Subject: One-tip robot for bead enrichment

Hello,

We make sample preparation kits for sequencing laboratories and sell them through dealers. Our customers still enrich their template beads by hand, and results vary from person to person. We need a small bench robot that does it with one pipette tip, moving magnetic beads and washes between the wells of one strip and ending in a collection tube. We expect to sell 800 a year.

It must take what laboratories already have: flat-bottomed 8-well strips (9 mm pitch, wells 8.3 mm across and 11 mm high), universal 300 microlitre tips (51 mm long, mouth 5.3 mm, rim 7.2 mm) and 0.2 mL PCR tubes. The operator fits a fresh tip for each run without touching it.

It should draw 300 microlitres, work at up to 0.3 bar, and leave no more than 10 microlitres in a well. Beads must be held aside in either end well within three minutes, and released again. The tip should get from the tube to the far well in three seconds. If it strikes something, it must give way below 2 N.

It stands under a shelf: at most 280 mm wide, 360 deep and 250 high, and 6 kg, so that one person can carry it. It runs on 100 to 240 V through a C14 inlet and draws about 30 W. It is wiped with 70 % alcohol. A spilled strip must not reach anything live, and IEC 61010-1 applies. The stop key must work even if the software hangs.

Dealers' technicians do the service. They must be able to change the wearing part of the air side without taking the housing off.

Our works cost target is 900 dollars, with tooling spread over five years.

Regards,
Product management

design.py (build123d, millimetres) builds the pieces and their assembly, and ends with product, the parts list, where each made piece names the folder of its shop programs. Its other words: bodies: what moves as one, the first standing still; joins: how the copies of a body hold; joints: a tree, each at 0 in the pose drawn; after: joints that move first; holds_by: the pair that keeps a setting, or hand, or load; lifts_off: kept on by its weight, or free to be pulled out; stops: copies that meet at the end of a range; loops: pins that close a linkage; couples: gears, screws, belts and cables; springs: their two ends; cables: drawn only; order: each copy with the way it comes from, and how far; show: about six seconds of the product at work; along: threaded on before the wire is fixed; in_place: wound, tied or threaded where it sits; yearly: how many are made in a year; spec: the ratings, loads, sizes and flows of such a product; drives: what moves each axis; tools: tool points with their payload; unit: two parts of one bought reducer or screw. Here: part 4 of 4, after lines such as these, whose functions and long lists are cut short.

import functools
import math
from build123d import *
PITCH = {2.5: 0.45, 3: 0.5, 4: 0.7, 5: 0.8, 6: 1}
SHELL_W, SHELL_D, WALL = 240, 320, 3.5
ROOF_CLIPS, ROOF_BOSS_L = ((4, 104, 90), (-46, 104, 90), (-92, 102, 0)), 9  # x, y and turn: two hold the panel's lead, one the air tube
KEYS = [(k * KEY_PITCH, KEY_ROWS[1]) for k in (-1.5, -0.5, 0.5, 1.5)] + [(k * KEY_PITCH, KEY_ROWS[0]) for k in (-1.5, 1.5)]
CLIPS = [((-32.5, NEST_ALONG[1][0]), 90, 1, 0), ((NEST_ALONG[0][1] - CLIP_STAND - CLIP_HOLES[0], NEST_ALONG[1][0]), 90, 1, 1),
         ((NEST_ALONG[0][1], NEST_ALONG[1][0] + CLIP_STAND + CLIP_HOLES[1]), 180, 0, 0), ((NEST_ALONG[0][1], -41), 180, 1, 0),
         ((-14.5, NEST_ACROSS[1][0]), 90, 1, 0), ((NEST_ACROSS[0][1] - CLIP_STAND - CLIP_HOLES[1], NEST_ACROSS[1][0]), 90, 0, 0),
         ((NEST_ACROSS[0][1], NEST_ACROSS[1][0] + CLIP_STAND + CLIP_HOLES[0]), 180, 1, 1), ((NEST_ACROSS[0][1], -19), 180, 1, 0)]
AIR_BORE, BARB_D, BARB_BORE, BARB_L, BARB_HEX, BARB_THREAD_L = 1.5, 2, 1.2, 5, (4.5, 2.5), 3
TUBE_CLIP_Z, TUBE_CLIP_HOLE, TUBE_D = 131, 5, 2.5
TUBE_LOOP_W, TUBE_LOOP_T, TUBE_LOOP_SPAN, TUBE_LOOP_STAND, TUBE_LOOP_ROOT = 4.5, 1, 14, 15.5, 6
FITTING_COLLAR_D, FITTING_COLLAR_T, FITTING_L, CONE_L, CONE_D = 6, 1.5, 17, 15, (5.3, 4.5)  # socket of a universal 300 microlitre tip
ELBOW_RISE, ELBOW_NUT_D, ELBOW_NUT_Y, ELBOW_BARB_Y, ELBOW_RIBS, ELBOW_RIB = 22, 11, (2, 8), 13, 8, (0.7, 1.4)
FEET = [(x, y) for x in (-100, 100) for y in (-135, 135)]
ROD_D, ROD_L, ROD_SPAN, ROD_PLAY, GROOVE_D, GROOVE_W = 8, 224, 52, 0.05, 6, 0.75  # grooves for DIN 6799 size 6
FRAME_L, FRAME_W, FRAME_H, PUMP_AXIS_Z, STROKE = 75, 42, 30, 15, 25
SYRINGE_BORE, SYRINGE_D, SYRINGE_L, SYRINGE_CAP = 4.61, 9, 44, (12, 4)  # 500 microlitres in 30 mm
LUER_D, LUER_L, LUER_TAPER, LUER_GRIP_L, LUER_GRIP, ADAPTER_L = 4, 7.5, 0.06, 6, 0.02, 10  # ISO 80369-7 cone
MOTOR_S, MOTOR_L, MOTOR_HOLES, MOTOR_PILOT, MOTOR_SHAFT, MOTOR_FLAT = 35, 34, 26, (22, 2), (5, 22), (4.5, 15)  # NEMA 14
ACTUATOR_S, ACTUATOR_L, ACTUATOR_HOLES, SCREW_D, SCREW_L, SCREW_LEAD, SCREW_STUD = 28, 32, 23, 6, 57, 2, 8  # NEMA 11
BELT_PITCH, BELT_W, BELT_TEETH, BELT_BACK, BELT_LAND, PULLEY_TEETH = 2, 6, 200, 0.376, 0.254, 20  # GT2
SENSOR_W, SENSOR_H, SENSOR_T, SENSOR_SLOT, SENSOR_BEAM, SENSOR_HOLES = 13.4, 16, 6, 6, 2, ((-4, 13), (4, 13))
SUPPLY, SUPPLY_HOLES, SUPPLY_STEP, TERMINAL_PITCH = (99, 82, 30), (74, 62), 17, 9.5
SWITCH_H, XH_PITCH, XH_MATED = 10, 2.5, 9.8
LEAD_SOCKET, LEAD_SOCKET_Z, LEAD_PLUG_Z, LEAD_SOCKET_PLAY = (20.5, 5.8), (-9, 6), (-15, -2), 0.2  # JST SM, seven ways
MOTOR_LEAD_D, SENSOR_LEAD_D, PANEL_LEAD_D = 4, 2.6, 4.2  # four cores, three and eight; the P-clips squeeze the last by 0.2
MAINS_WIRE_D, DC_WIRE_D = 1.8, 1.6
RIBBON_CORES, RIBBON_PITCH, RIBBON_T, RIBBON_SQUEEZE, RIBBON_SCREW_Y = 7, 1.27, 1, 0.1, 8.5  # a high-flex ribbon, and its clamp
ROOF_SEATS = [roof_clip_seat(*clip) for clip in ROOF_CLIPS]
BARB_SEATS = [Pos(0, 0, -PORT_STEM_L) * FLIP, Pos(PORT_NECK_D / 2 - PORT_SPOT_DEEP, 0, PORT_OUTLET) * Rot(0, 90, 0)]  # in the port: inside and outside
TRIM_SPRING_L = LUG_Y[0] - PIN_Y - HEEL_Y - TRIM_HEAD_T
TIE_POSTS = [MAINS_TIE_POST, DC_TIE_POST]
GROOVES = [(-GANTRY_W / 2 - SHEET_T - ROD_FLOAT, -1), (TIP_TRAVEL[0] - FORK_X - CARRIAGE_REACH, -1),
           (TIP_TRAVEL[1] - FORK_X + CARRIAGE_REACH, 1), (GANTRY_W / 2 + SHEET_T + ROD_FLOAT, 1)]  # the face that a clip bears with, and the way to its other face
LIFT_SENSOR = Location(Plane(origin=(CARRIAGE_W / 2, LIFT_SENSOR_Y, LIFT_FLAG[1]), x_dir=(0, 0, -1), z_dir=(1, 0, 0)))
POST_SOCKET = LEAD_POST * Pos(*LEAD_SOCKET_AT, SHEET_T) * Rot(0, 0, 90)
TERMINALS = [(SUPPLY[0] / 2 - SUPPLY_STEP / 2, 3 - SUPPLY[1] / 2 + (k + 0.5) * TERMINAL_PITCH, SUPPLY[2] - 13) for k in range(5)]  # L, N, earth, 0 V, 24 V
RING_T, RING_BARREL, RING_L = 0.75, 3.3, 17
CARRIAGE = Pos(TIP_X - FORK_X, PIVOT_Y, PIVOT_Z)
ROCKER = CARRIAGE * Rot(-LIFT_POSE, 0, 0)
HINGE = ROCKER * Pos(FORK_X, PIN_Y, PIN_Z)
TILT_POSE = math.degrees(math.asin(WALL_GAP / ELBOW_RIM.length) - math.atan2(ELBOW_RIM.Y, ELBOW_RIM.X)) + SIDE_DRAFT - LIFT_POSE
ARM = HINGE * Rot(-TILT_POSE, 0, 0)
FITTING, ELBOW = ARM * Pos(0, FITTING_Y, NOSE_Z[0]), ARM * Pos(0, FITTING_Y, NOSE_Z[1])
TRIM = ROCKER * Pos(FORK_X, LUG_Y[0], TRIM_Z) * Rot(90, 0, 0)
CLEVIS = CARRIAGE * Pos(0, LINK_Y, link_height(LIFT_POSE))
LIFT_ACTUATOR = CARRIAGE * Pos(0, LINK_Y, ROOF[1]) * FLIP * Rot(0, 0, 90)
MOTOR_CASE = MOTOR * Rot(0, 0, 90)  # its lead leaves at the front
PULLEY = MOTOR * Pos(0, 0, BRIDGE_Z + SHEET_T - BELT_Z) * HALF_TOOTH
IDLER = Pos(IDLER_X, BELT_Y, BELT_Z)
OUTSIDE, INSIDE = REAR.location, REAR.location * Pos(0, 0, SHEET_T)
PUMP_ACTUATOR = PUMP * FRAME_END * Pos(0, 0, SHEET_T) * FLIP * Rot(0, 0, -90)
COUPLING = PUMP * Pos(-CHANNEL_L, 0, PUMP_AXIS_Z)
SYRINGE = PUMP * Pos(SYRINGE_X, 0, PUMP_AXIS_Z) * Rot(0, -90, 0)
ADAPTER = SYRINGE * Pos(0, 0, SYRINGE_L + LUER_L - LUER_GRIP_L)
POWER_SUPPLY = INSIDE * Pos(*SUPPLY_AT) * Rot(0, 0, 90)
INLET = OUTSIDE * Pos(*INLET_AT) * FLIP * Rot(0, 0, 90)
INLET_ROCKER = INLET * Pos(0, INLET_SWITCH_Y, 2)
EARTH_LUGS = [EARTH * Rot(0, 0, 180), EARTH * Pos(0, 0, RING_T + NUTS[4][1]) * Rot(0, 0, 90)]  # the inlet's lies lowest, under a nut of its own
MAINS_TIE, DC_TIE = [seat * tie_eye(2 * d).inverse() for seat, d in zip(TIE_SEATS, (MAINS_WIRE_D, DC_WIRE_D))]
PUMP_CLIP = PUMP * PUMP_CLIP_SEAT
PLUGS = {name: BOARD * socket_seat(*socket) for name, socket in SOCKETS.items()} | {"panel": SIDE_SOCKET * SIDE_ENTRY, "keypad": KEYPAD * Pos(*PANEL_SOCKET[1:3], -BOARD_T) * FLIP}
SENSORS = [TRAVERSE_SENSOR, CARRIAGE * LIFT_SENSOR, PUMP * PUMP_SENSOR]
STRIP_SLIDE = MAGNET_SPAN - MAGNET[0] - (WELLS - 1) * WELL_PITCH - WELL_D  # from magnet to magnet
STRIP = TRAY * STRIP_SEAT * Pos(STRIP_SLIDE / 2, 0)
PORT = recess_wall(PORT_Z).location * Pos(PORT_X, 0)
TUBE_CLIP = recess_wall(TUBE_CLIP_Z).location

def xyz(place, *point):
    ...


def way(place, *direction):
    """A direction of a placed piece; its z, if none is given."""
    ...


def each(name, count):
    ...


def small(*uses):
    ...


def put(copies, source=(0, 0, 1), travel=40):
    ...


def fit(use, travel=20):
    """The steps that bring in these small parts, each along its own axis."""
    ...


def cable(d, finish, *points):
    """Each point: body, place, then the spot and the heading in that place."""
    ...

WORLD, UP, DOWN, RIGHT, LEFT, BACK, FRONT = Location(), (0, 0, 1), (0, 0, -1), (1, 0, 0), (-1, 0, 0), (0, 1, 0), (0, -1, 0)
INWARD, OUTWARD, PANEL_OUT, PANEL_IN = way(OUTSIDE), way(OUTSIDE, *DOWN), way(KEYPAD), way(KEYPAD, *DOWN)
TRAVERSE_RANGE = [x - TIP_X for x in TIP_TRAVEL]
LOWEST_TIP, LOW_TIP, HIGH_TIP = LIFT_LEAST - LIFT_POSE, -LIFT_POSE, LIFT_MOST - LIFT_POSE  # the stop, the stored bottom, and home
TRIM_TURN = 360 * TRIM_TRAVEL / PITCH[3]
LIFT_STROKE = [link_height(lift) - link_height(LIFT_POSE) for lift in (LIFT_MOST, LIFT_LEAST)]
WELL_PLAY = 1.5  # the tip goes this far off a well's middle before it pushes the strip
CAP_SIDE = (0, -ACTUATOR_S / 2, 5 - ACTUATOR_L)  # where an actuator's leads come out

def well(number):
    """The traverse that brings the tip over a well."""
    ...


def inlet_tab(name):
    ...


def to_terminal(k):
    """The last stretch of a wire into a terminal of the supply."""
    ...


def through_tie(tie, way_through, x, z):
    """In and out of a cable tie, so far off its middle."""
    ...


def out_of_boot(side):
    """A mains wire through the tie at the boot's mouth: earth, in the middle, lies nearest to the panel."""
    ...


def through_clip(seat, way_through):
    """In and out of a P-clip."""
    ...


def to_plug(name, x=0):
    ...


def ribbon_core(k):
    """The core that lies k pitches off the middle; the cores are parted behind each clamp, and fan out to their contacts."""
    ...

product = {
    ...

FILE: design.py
    "joins": [
        ["Overlay-1", "Film frame-1", "glue"], ["Film frame-1", "Key spacer-1", "glue"], ["Key spacer-1", "Shell-1", "glue"], ["Display pane-1", "Shell-1", "glue"],
        ["Tube clip-1", "Shell-1", "snap"], ["Mains inlet-1", "Chassis-1", "snap"], ["Lead socket-1", "Lead post-1", "snap"],
        ["Magnet-1", "Tray-1", "press"], ["Magnet-2", "Tray-1", "press"], ["Heel magnet-1", "Arm-1", "press"], ["Luer adapter-1", "Syringe barrel-1", "press"],
        ["Loader post-1", "Loader base-1", "press"], ["Tip fitting-1", "Arm-1", "press"], ["Tip seal-1", "Tip fitting-1", "press"], ["Tip-1", "Tip seal-1", "press"], ["Traverse flag-1", "Carriage-1", "press"],
        ["Tray-1", "Shell-1", "rests"], ["Earth stud-1", "Chassis-1", "press"], ["Inlet boot-1", "Mains inlet-1", "press"],
        *[[copy, "Chassis-1", "press"] for copy in each("Tie post", len(TIE_POSTS))],
        ["Insert-1", "Coupling block-1", "press"],  # melted in
        ["Display pins-1", "Panel board-1", "solder"], ["Display glass-1", "Display pins-1", "glue"], ["Display pad-1", "Panel board-1", "glue"], ["Display glass-1", "Display pad-1", "glue"],
        *[[copy, host, "press"] for use, host in (("chassis M3", "Chassis-1"), ("chassis M4", "Chassis-1"), ("mask M4", "Slot mask-1"), ("gantry M3", "Gantry-1"), ("gantry M4", "Gantry-1"),
                                                  ("post M3", "Lead post-1"), ("carriage bushes", "Carriage-1"), ("rocker bushes", "Rocker-1"), ("dowels", "Pump frame-1"),
                                                  ("hinge pin", "Arm-1"), ("lift flag", "Rocker-1"), ("pump flag", "Coupling block-1")) for copy in small(use)],
        *[[copy, f"Guide rod-{k // len(GROOVES) + 1}", "snap"] for k, copy in enumerate(each("Rod clip", 2 * len(GROOVES)))],
        *[[copy, "Panel board-1", "solder"] for copy in each("Key switch", len(KEYS)) + ["Panel socket-1"]],
        *[[copy, "Main board-1", "solder"] for copy in each("Axis socket", 3) + ["Side socket-1", "Power socket-1"]],
        *[[copy.replace("socket", "plug"), copy, "press"] for copy in each("Axis socket", 3) + ["Power socket-1", "Lead socket-1"]],  # held by contacts and detents
        ["Panel plug-1", "Side socket-1", "press"], ["Panel plug-2", "Panel socket-1", "press"],
    ],
    "joints": [
        {"name": "traverse", "type": "slide", "on": "frame", "moves": "carriage", "at": xyz(CARRIAGE), "axis": list(RIGHT), "range": TRAVERSE_RANGE,
         "after": {"lift": HIGH_TIP, "tilt": -TILT_POSE}},
        {"name": "lift", "type": "hinge", "on": "carriage", "moves": "cradle", "at": xyz(CARRIAGE), "axis": list(LEFT), "range": [LOWEST_TIP, HIGH_TIP], "after": {"tilt": -TILT_POSE}},
        {"name": "tilt", "type": "hinge", "on": "cradle", "moves": "arm", "at": xyz(HINGE), "axis": list(LEFT), "range": [-TILT_POSE, 0], "lifts_off": True,
         "holds_by": "hand"},  # the heel's magnet and its weight keep it on the thumb screw; its weight keeps it back against the wall
        {"name": "trim", "type": "screw", "on": "cradle", "moves": "thumb screw", "at": xyz(TRIM), "axis": way(TRIM), "pitch": PITCH[3], "range": [-TRIM_TURN, TRIM_TURN],
         "holds_by": ["Trim spring-1", "Thumb screw-1"]},  # the turns that set the tip 2 mm back or 4 forward; it has no stop and can be screwed right out
        {"name": "lift screw", "type": "slide", "on": "carriage", "moves": "lift screw", "at": xyz(CLEVIS), "axis": list(UP), "range": LIFT_STROKE},
        {"name": "lift rotor", "type": "hinge", "on": "carriage", "moves": "lift rotor", "at": xyz(LIFT_ACTUATOR), "axis": list(UP)},
        {"name": "pump", "type": "slide", "on": "frame", "moves": "plunger", "at": xyz(COUPLING), "axis": list(RIGHT), "range": [0, STROKE]},
        {"name": "pump rotor", "type": "hinge", "on": "frame", "moves": "pump rotor", "at": xyz(PUMP_ACTUATOR), "axis": list(RIGHT)},
        {"name": "pulley", "type": "hinge", "on": "frame", "moves": "pulley", "at": xyz(PULLEY), "axis": list(UP)},
        {"name": "idler", "type": "hinge", "on": "frame", "moves": "idler", "at": xyz(IDLER), "axis": list(UP)},
        {"name": "strip", "type": "slide", "on": "frame", "moves": "strip", "at": xyz(STRIP), "axis": list(RIGHT), "range": [-STRIP_SLIDE, 0], "lifts_off": True},
        {"name": "mains switch", "type": "hinge", "on": "frame", "moves": "mains switch", "at": xyz(INLET_ROCKER), "axis": way(INLET, *BACK), "range": [0, 18],
         "holds_by": ["Mains switch-1", "Mains inlet-1"]},
    ],
    "stops": [
        {"joint": "traverse", "at": TRAVERSE_RANGE[0], "between": [small("carriage bushes")[0], "Rod clip-2"]},
        {"joint": "traverse", "at": TRAVERSE_RANGE[1], "between": [small("carriage bushes")[1], "Rod clip-3"]},
        {"joint": "lift", "at": LOWEST_TIP, "between": [*small("lift nut"), "Carriage-1"]},
        {"joint": "lift", "at": HIGH_TIP, "between": ["Rocker-1", "Carriage-1"]},
        {"joint": "tilt", "at": -TILT_POSE, "between": ["Arm-1", "Thumb screw-1"]},
        {"joint": "tilt", "at": 0, "between": ["Elbow-1", "Shell-1"]},
        {"joint": "pump", "at": 0, "between": ["Coupling block-1", "Pump frame-1"]},
        {"joint": "pump", "at": STROKE, "between": [*small("pump nut"), "Actuator caps-2"]},
        {"joint": "strip", "at": -STRIP_SLIDE, "between": ["Strip-1", "Magnet-1"]},
        {"joint": "strip", "at": 0, "between": ["Strip-1", "Magnet-2"]},
    ],
    "loops": [{"between": ["cradle", "lift screw"], "type": "slot", "at": xyz(CLEVIS), "axis": list(RIGHT), "along": way(ROCKER, *BACK)}],
    "couples": [
        {"follows": "pulley", "drive": "traverse", "ratio": 360 / (PULLEY_TEETH * BELT_PITCH), "between": ["Pulley-1", "Belt clamp-1"], "belt": "Belt-1"},
        {"follows": "idler", "drive": "pulley", "between": ["Idler wheel-1", "Pulley-1"], "belt": "Belt-1"},
        {"follows": "lift rotor", "drive": "lift screw", "ratio": -360 / SCREW_LEAD, "between": ["Actuator rotor-1", "Lead screw-1"], "unit": True},
        {"follows": "pump rotor", "drive": "pump", "ratio": -360 / SCREW_LEAD, "between": ["Actuator rotor-2", "Lead screw-2"], "unit": True},
    ],
    "springs": [{"copy": "Trim spring-1", "from": ["cradle", xyz(TRIM)], "to": ["thumb screw", xyz(TRIM, 0, 0, TRIM_SPRING_L)]}],
    "drives": [
        {"joint": "traverse", "by": ["Traverse motor stator-1", "Traverse motor rotor-1"], "rated": 14, "peak": 26, "speed": 100},  # half and nearly all of 0.18 N m on the pulley's 6.4 mm
        {"joint": "lift", "by": ["Actuator stator-1", "Actuator rotor-1"], "rated": 1.1, "peak": 1.4, "speed": 14},  # 40 and 50 N on the tail's 28 mm
        {"joint": "pump", "by": ["Actuator stator-2", "Actuator rotor-2"], "rated": 40, "peak": 50, "speed": 12},  # 200 microlitres a second
    ],
    "tools": [{"on": "Tip fitting-1", "at": xyz(FITTING, 0, 0, -FITTING_L), "payload_kg": 0.001}],  # a tip and 300 microlitres
    # Mains, 100 to 240 V, 0.4 A: inlet, T1.6 A fuse, two-pole switch, supply. Earth: inlet to stud, stud to supply.
    # The mains wires end in flag receptacles under the boot; they are drawn straight onto the tabs
    # Mains and 24 V wires are tied down apart: a live end that comes loose reaches neither the 24 V side nor the carriage.
    # 24 V, 2.2 A: supply to J1 of the main board (red, 24 V, on pin 1, the lower one; black, 0 V, on pin 2) and, behind its 2 A fuse, to the three stepper drivers.
    # 5 V, 0.5 A: converter on the main board, for the controller, the sensors, the beeper and the panel.
    # Traverse motor, 0.8 A, and home sensor 1: driver U3 and input PC0, by J2.
    # Lift actuator, 0.75 A, and home sensor 2: driver U4 and input PC1, by J3, the ribbon and the connector on the carriage.
    # Pump actuator, 0.75 A, and home sensor 3: driver U5 and input PC2, by J4.
    # Display and keys: J5 to the panel board. Five keys share the input ADC6.
    # Start and stop key: a core of its own to INT0 and to the latch U6, which switches the three drivers off without the controller.
    # The controller can clear the latch only once the key is let go; it is set at power-up too.
    # There are no brakes, encoders or fans: the lead screws hold their loads.
    "cables": [
        # air: a tube from the syringe to the wall port, and one from the port through the clip to the arm
        cable(TUBE_D, "clear", ("frame", ADAPTER, (0, 0, ADAPTER_L), UP), ("frame", ADAPTER, (0, 0, ADAPTER_L + BARB_L + 2), UP), ("frame", WORLD, (-88, 121, 181), UP), *through_clip(ROOF_SEATS[2], 1),
              ("frame", WORLD, (-86, 55, 165), (0.1, -0.7, -0.7)), ("frame", PORT * BARB_SEATS[0], (0, 0, BARB_HEX[1] + BARB_L + 2), DOWN), ("frame", PORT * BARB_SEATS[0], (0, 0, BARB_HEX[1]), DOWN)),
        cable(TUBE_D, "clear", ("frame", PORT * BARB_SEATS[1], (0, 0, BARB_HEX[1]), UP), ("frame", PORT * BARB_SEATS[1], (0, 0, BARB_HEX[1] + BARB_L + 1), UP),
              ("frame", TUBE_CLIP, (0, TUBE_LOOP_T + (TUBE_D - TUBE_LOOP_SPAN) / 2 + 0.1, TUBE_LOOP_STAND / 2), RIGHT), ("frame", WORLD, (22, -18, 107), DOWN),
              ("frame", WORLD, (12, -30, 88), (-0.7, -0.7, 0)), ("arm", ELBOW, (0, ELBOW_BARB_Y + 1, ELBOW_RISE), FRONT), ("arm", ELBOW, (0, ELBOW_NUT_Y[1], ELBOW_RISE), FRONT)),
        # mains: live and neutral are tied to the earth wire at the boot's mouth, and to a post over their terminals
        *[cable(MAINS_WIRE_D, colour, (*inlet_tab(pole), DOWN), ("frame", INLET, (side * 8, -2.5, -40.5), BACK), (*inlet_tab(f"{pole} in"), UP))
          for pole, side, colour in (("L", -1, "brown plastic"), ("N", 1, "blue plastic"))],
        *[cable(MAINS_WIRE_D, colour, (*inlet_tab(f"{pole} out"), DOWN), ("frame", INLET, (side * 3.5, 7, -41.5), FRONT), ("frame", INLET, (side * 2, -16, -41.5), FRONT), *out_of_boot(side),
                ("frame", OUTSIDE, (75, 130 - side, 30 - 2 * side), (0.8, 0.3, -0.5)), *through_tie(MAINS_TIE, -1, -side * MAINS_WIRE_D / 2, 0), to_terminal(k)[-1])
          for k, (pole, side, colour) in enumerate((("L", -1, "brown plastic"), ("N", 1, "blue plastic")))],
        cable(MAINS_WIRE_D, "#7fb31f plastic", (*inlet_tab("earth"), DOWN), ("frame", INLET, (0, -18, -38.5), FRONT), *out_of_boot(0), ("frame", OUTSIDE, (62, 123, 22), DOWN),
              ("frame", EARTH_LUGS[0], (RING_L - 2, 0, RING_BARREL / 2), LEFT)),
        cable(MAINS_WIRE_D, "#7fb31f plastic", ("frame", EARTH_LUGS[1], (RING_L - 2, 0, RING_BARREL / 2), RIGHT), ("frame", OUTSIDE, (83, 146, 10), LEFT), ("frame", OUTSIDE, (73, 133, 15), FRONT), *to_terminal(2)),
        # 24 V: one over the other between the supply's case and the boot, then through their tie, well under the lead post's shelf
        *[cable(DC_WIRE_D, colour, ("frame", PLUGS["power"], (-side * XH_PITCH / 2, -0.5, XH_MATED), UP), ("frame", PLUGS["power"], (7, -0.5, XH_MATED + 7 + side * XH_PITCH / 2), RIGHT),
                *through_tie(DC_TIE, 1, side * DC_WIRE_D / 2, 0), ("frame", OUTSIDE, (44, 106, 21.5 + side), RIGHT), ("frame", POWER_SUPPLY, (SUPPLY[0] / 2, TERMINALS[k][1] + 5.5, 19.5 + side), FRONT), to_terminal(k)[-1])
          for k, side, colour in ((3, -1, "black plastic"), (4, 1, "red plastic"))],
        # traverse motor and home sensor
        cable(MOTOR_LEAD_D, "grey plastic", ("frame", MOTOR_CASE, (0, -MOTOR_S / 2, 5 - MOTOR_L), FRONT), ("frame", WORLD, (-83, 74, 124), UP), ("frame", WORLD, (-81, 88, 138), BACK), to_plug("traverse", 3.75)),
        cable(SENSOR_LEAD_D, "black rubber", ("frame", SENSORS[0], (0, SENSOR_H, SENSOR_T / 2), BACK), ("frame", WORLD, (-102, 74, 110), UP), ("frame", WORLD, (-93, 100, 133), BACK), to_plug("traverse", -5)),
        # lift actuator and home sensor: their leads end in the connector on the lead post, and a ribbon rolls between its two clamps
        cable(MOTOR_LEAD_D, "grey plastic", ("carriage", LIFT_ACTUATOR, CAP_SIDE, FRONT), ("carriage", CARRIAGE, (29, 28, 57), RIGHT), ("carriage", CARRIAGE, (41.3, 31.1, 68.9), (0, 0.26, 0.97)),
              ("carriage", CARRIAGE * POST_SOCKET, (3.75, 0, LEAD_SOCKET_Z[1]), DOWN)),
        cable(SENSOR_LEAD_D, "black rubber", ("carriage", CARRIAGE * LIFT_SENSOR, (0, SENSOR_H, SENSOR_T / 2), BACK), ("carriage", CARRIAGE, (27, 26, 28), UP),
              ("carriage", CARRIAGE, (38, 35, 63), UP), ("carriage", CARRIAGE * POST_SOCKET, (-5, 0, LEAD_SOCKET_Z[1]), DOWN)),
        *[ribbon_core(k - RIBBON_CORES // 2) for k in range(RIBBON_CORES)],
        # pump actuator and home sensor
        cable(MOTOR_LEAD_D, "grey plastic", ("frame", PUMP_ACTUATOR, CAP_SIDE, FRONT), ("frame", OUTSIDE, (61, 158, 45), (-0.9, -0.4, 0)), *through_clip(PUMP_CLIP, 1),
              ("frame", OUTSIDE, (-13, 134, 36), (-0.7, -0.7, 0)), to_plug("pump", 3.75)),
        cable(SENSOR_LEAD_D, "black rubber", ("frame", SENSORS[2], (0, SENSOR_H, SENSOR_T / 2), BACK), ("frame", OUTSIDE, (-33, 140, 37), FRONT), to_plug("pump", -5)),
        # panel: it hangs under the roof, and behind the hatch in a service loop that lets its plug come 60 mm out of the housing
        cable(PANEL_LEAD_D, "grey plastic", ("frame", PLUGS["keypad"], (0, -0.5, XH_MATED), UP), ("frame", WORLD, (32, 76, 173), BACK), ("frame", WORLD, (26, 98, 190), (-0.5, 0.6, 0.6)),
              *through_clip(ROOF_SEATS[0], -1), *through_clip(ROOF_SEATS[1], -1), ("frame", WORLD, (-66, 88, 194), (0, -0.95, -0.3)), ("frame", WORLD, (-64, 73, 175), DOWN),
              ("frame", WORLD, (-61, 90, 157), BACK), ("frame", PLUGS["panel"], (0, -14, XH_MATED + 13.5), BACK), to_plug("panel")),
    ],
    "order": [
        {"group": "main board", "steps": [put("Main board-1"), put(each("Axis socket", 3) + ["Power socket-1"], INWARD), put("Side socket-1", OUTWARD), *fit("board standoffs"), *fit("main board")]},
        {"group": "block", "steps": [put("Coupling block-1"), put("Insert-1", RIGHT), *fit("pump flag", 30)]},
        {"group": "mask", "steps": [put("Slot mask-1"), *fit("mask M4")]},  # the nuts go in before the powder coat
        {"group": "pump drive", "steps": [
            put(["Actuator caps-2", "Actuator stator-2", "Actuator rotor-2", "Lead screw-2"]), put("Motor plate-1", LEFT, 45), *fit("pump actuator"), *fit("pump nut"),
            put("@block", LEFT)]},
        {"group": "pump", "steps": [
            put("Pump frame-1"), *fit("dowels"), {"put": ["@pump drive"], "path": [[5, 0, 0], [50 * v for v in OUTWARD]]}, *fit("motor plate"), put("Home sensor-3", INWARD), *fit("pump sensor"),
            put(f"Cable clip-{len(ROOF_CLIPS) + 1}", INWARD), *fit("pump clip"),
            put(["Syringe barrel-1", "Syringe plunger-1"], OUTWARD), put("Syringe retainer-1", OUTWARD), *fit("retainer")]},
        {"group": "rocker", "steps": [put("Rocker-1"), *fit("rocker bushes"), *fit("lift flag", 30)]},
        {"group": "lead post", "steps": [put("Lead post-1"), *fit("post M3", 10), put("Lead socket-1", RIGHT), put("Lead plug-1", LEFT), put("Ribbon clamp-1"), *fit("post clamp")]},
        {"group": "carriage", "steps": [
            put("Carriage-1"), *fit("carriage bushes"), put("Traverse flag-1", LEFT), put(["Actuator caps-1", "Actuator stator-1", "Actuator rotor-1", "Lead screw-1"]),
            *fit("lift actuator", 45), *fit("lift nut", 45), put("Clevis-1", DOWN), put("@rocker", way(ROCKER, *FRONT), 60),
            put("Home sensor-2", RIGHT), *fit("lift sensor"), put("@lead post", RIGHT), *fit("lead post")]},

        {"group": "gantry", "steps": [
            put("Gantry-1"), *fit("gantry M3"), *fit("gantry M4", 10), put("Home sensor-1", RIGHT), *fit("traverse sensor"), put(["Traverse motor caps-1", "Traverse motor stator-1", "Traverse motor rotor-1"]), *fit("motor"),
            put("Pulley-1", DOWN), *fit("pulley", 10),
            put("Idler spacer-1", DOWN), put(["Idler wheel-1", "Idler bearing-1"], DOWN), put("Idler screw-1", DOWN), put("Idler washer-1"), *fit("idler nut"),
            {"put": ["Belt-1"], "in_place": "wound"},  # slipped over the flanges with the idler slid in, then tensioned in the idler's slot
            put("@carriage", FRONT, 110), put(each("Guide rod", 2), RIGHT, ROD_L + 10), put(each("Rod clip", 2 * len(GROOVES)), UP, 12),
            {"put": ["Belt clamp-1"], "path": [[0, 2, 0], [45, 0, 0], [0, 0, -12], [0, 40, 0]]}, *fit("belt clamp"), put("Ribbon clamp-2"), *fit("bridge clamp")]},
        {"group": "keypad", "steps": [
            put("Panel board-1"), put(each("Key switch", len(KEYS)) + each("Key switch button", len(KEYS)), PANEL_OUT), put("Display pad-1", PANEL_OUT), put(["Display glass-1", "Display pins-1"], PANEL_OUT),
            put("Panel socket-1", PANEL_IN)]},
        {"group": "port", "steps": [put("Wall port-1"), *fit("barbs")]},
        {"group": "loader", "steps": [put("Loader base-1"), put("Loader post-1")]},
        {"group": "shell", "steps": [
            put("Shell-1"), put([f"Deck clip-{k + 1}" for k, clip in enumerate(CLIPS) if not clip[3]], DOWN), put([f"Deck clip-{k + 1}" for k, clip in enumerate(CLIPS) if clip[3]], DOWN), *fit("clips"),
            put("@loader"), *fit("loader washers"), *fit("loader"), put("@port", way(PORT)), put("Port nut-1", way(PORT, *DOWN)), put("Tube clip-1", way(TUBE_CLIP)),
            *fit("keypad"), *fit("keypad standoffs"), put("@keypad", PANEL_IN), *fit("keypad nuts"), put("Panel plug-2", PANEL_IN), put(each("Cable clip", len(ROOF_CLIPS)), DOWN), *fit("roof"),
            put("Display pane-1", PANEL_OUT), put("Key spacer-1", PANEL_OUT), put("Film frame-1", PANEL_OUT), put("Overlay-1", PANEL_OUT)]},
        {"group": "tray", "steps": [put("Tray-1"), put(each("Magnet", 2), DOWN)]},
        {"group": "arm", "steps": [
            put("Arm-1"), *fit("hinge pin", 30), put("Heel magnet-1", way(ARM, *BACK)), put("Tip fitting-1", way(ARM, *DOWN)),
            put("Elbow seal-1", way(ARM)), put("Elbow-1", way(ARM)), put("Tip seal-1", way(ARM, *DOWN)), put("Tip-1", way(ARM, *DOWN))]},
        put("Chassis-1"), *fit("chassis M3"), *fit("chassis M4"), put(["Earth stud-1", *each("Tie post", len(TIE_POSTS))], OUTWARD), put(each("Foot", len(FEET)), DOWN), *fit("feet"),
        put(["Power supply-1", "Terminal cover-1"], FRONT), *fit("supply"),
        *fit("earth seat"), put("Earth lug-1", INWARD), *fit("first earth nut"), put("Earth lug-2", INWARD), *fit("earth washer"), *fit("second earth nut"),
        put(["Mains tie-1", "Supply tie-1"], INWARD), *fit("ties"),  # they are pulled tight once the wires are in
        put("@main board", FRONT), *fit("board from outside"), put("@mask"), *fit("mask"), put("@gantry", (0, -0.02, 1), 200), *fit("gantry"),
        put(["Mains inlet-1", "Mains switch-1"], OUTWARD), put("Inlet boot-1", INWARD), {"put": ["Inlet tie-1"], "in_place": "tied"}, put("@pump", FRONT, 60), *fit("pump"),
        {"put": each("Axis plug", 3), "path": [[12 * v for v in INWARD], [0, -20, 30], [0, -40, 40]]},
        {"put": ["Power plug-1"], "path": [[6 * v for v in INWARD], [0, -4, 12], [0, -20, 60], [0, -40, 40]]},
        put("@shell", UP, 230), *fit("sides"), *fit("deck"), *fit("rear"),
        # the shell's lead and tube hang behind the hatch, and are joined through it
        {"put": ["Panel plug-1"], "path": [[8 * v for v in way(PLUGS["panel"])], [40 * v for v in OUTWARD]]},
        {"put": ["Luer adapter-1"], "path": [[8 * v for v in LEFT], [40 * v for v in OUTWARD]]},
        put("Hatch-1", OUTWARD), *fit("hatch"),
        put("@tray"), put("Strip-1", way(STRIP)), put("Cradle-1", way(ROCKER, *FRONT)), *fit("cradle"), put("Trim spring-1", way(TRIM), 20), put("Thumb screw-1", way(TRIM), 20),
        {"put": ["@arm"], "path": [[8 * v for v in way(ROCKER, 0, -0.02, 1)], [0, -60, 60]]},
    ],
    "show": [
        {"move": {"tilt": -TILT_POSE}, "seconds": 0.8},
        {"move": {"lift": HIGH_TIP}, "seconds": 0.3},
        {"move": {"traverse": well(7)}, "seconds": 0.9},
        {"move": {"lift": LOW_TIP}, "seconds": 0.5},
        {"move": {"pump": 18}, "seconds": 0.6},
        {"move": {"lift": HIGH_TIP}, "seconds": 0.5},
        {"move": {"traverse": well(1)}, "seconds": 0.6},
        {"move": {"lift": LOW_TIP}, "seconds": 0.5},
        {"move": {"pump": 0}, "seconds": 0.6},
        {"move": {"traverse": well(1) - WELL_PLAY}, "seconds": 0.1},
        {"move": {"traverse": well(1) - WELL_PLAY - STRIP_SLIDE, "strip": -STRIP_SLIDE}, "seconds": 0.5},
        {"move": {"lift": HIGH_TIP}, "seconds": 0.5},
    ],
    "spec": {
        "size": [SHELL_W, SHELL_D, None], "grams": 5400, "volts": 230, "watts": 30,
        "work": [{"drive": "pump", "by": "motor", "out": "pump", "travel": STROKE, "newtons": 10, "rated": 40}],  # the plunger's seal and 0.3 bar
        "flows": [{"of": "air", "bar": 0.3, "in": xyz(ELBOW, 0, ELBOW_BARB_Y - 1, ELBOW_RISE), "out": xyz(FITTING, 0, 0, -FITTING_L - 5), "bore": 1},
                  {"of": "air", "bar": 0.3, "in": xyz(SYRINGE, 0, 0, SYRINGE_L - 3), "out": xyz(ADAPTER, 0, 0, ADAPTER_L + BARB_L - 1), "bore": 1},
                  {"of": "air", "bar": 0.3, "in": xyz(PORT * BARB_SEATS[0], 0, 0, BARB_L), "out": xyz(PORT * BARB_SEATS[1], 0, 0, BARB_L), "bore": 1}],
    },
}
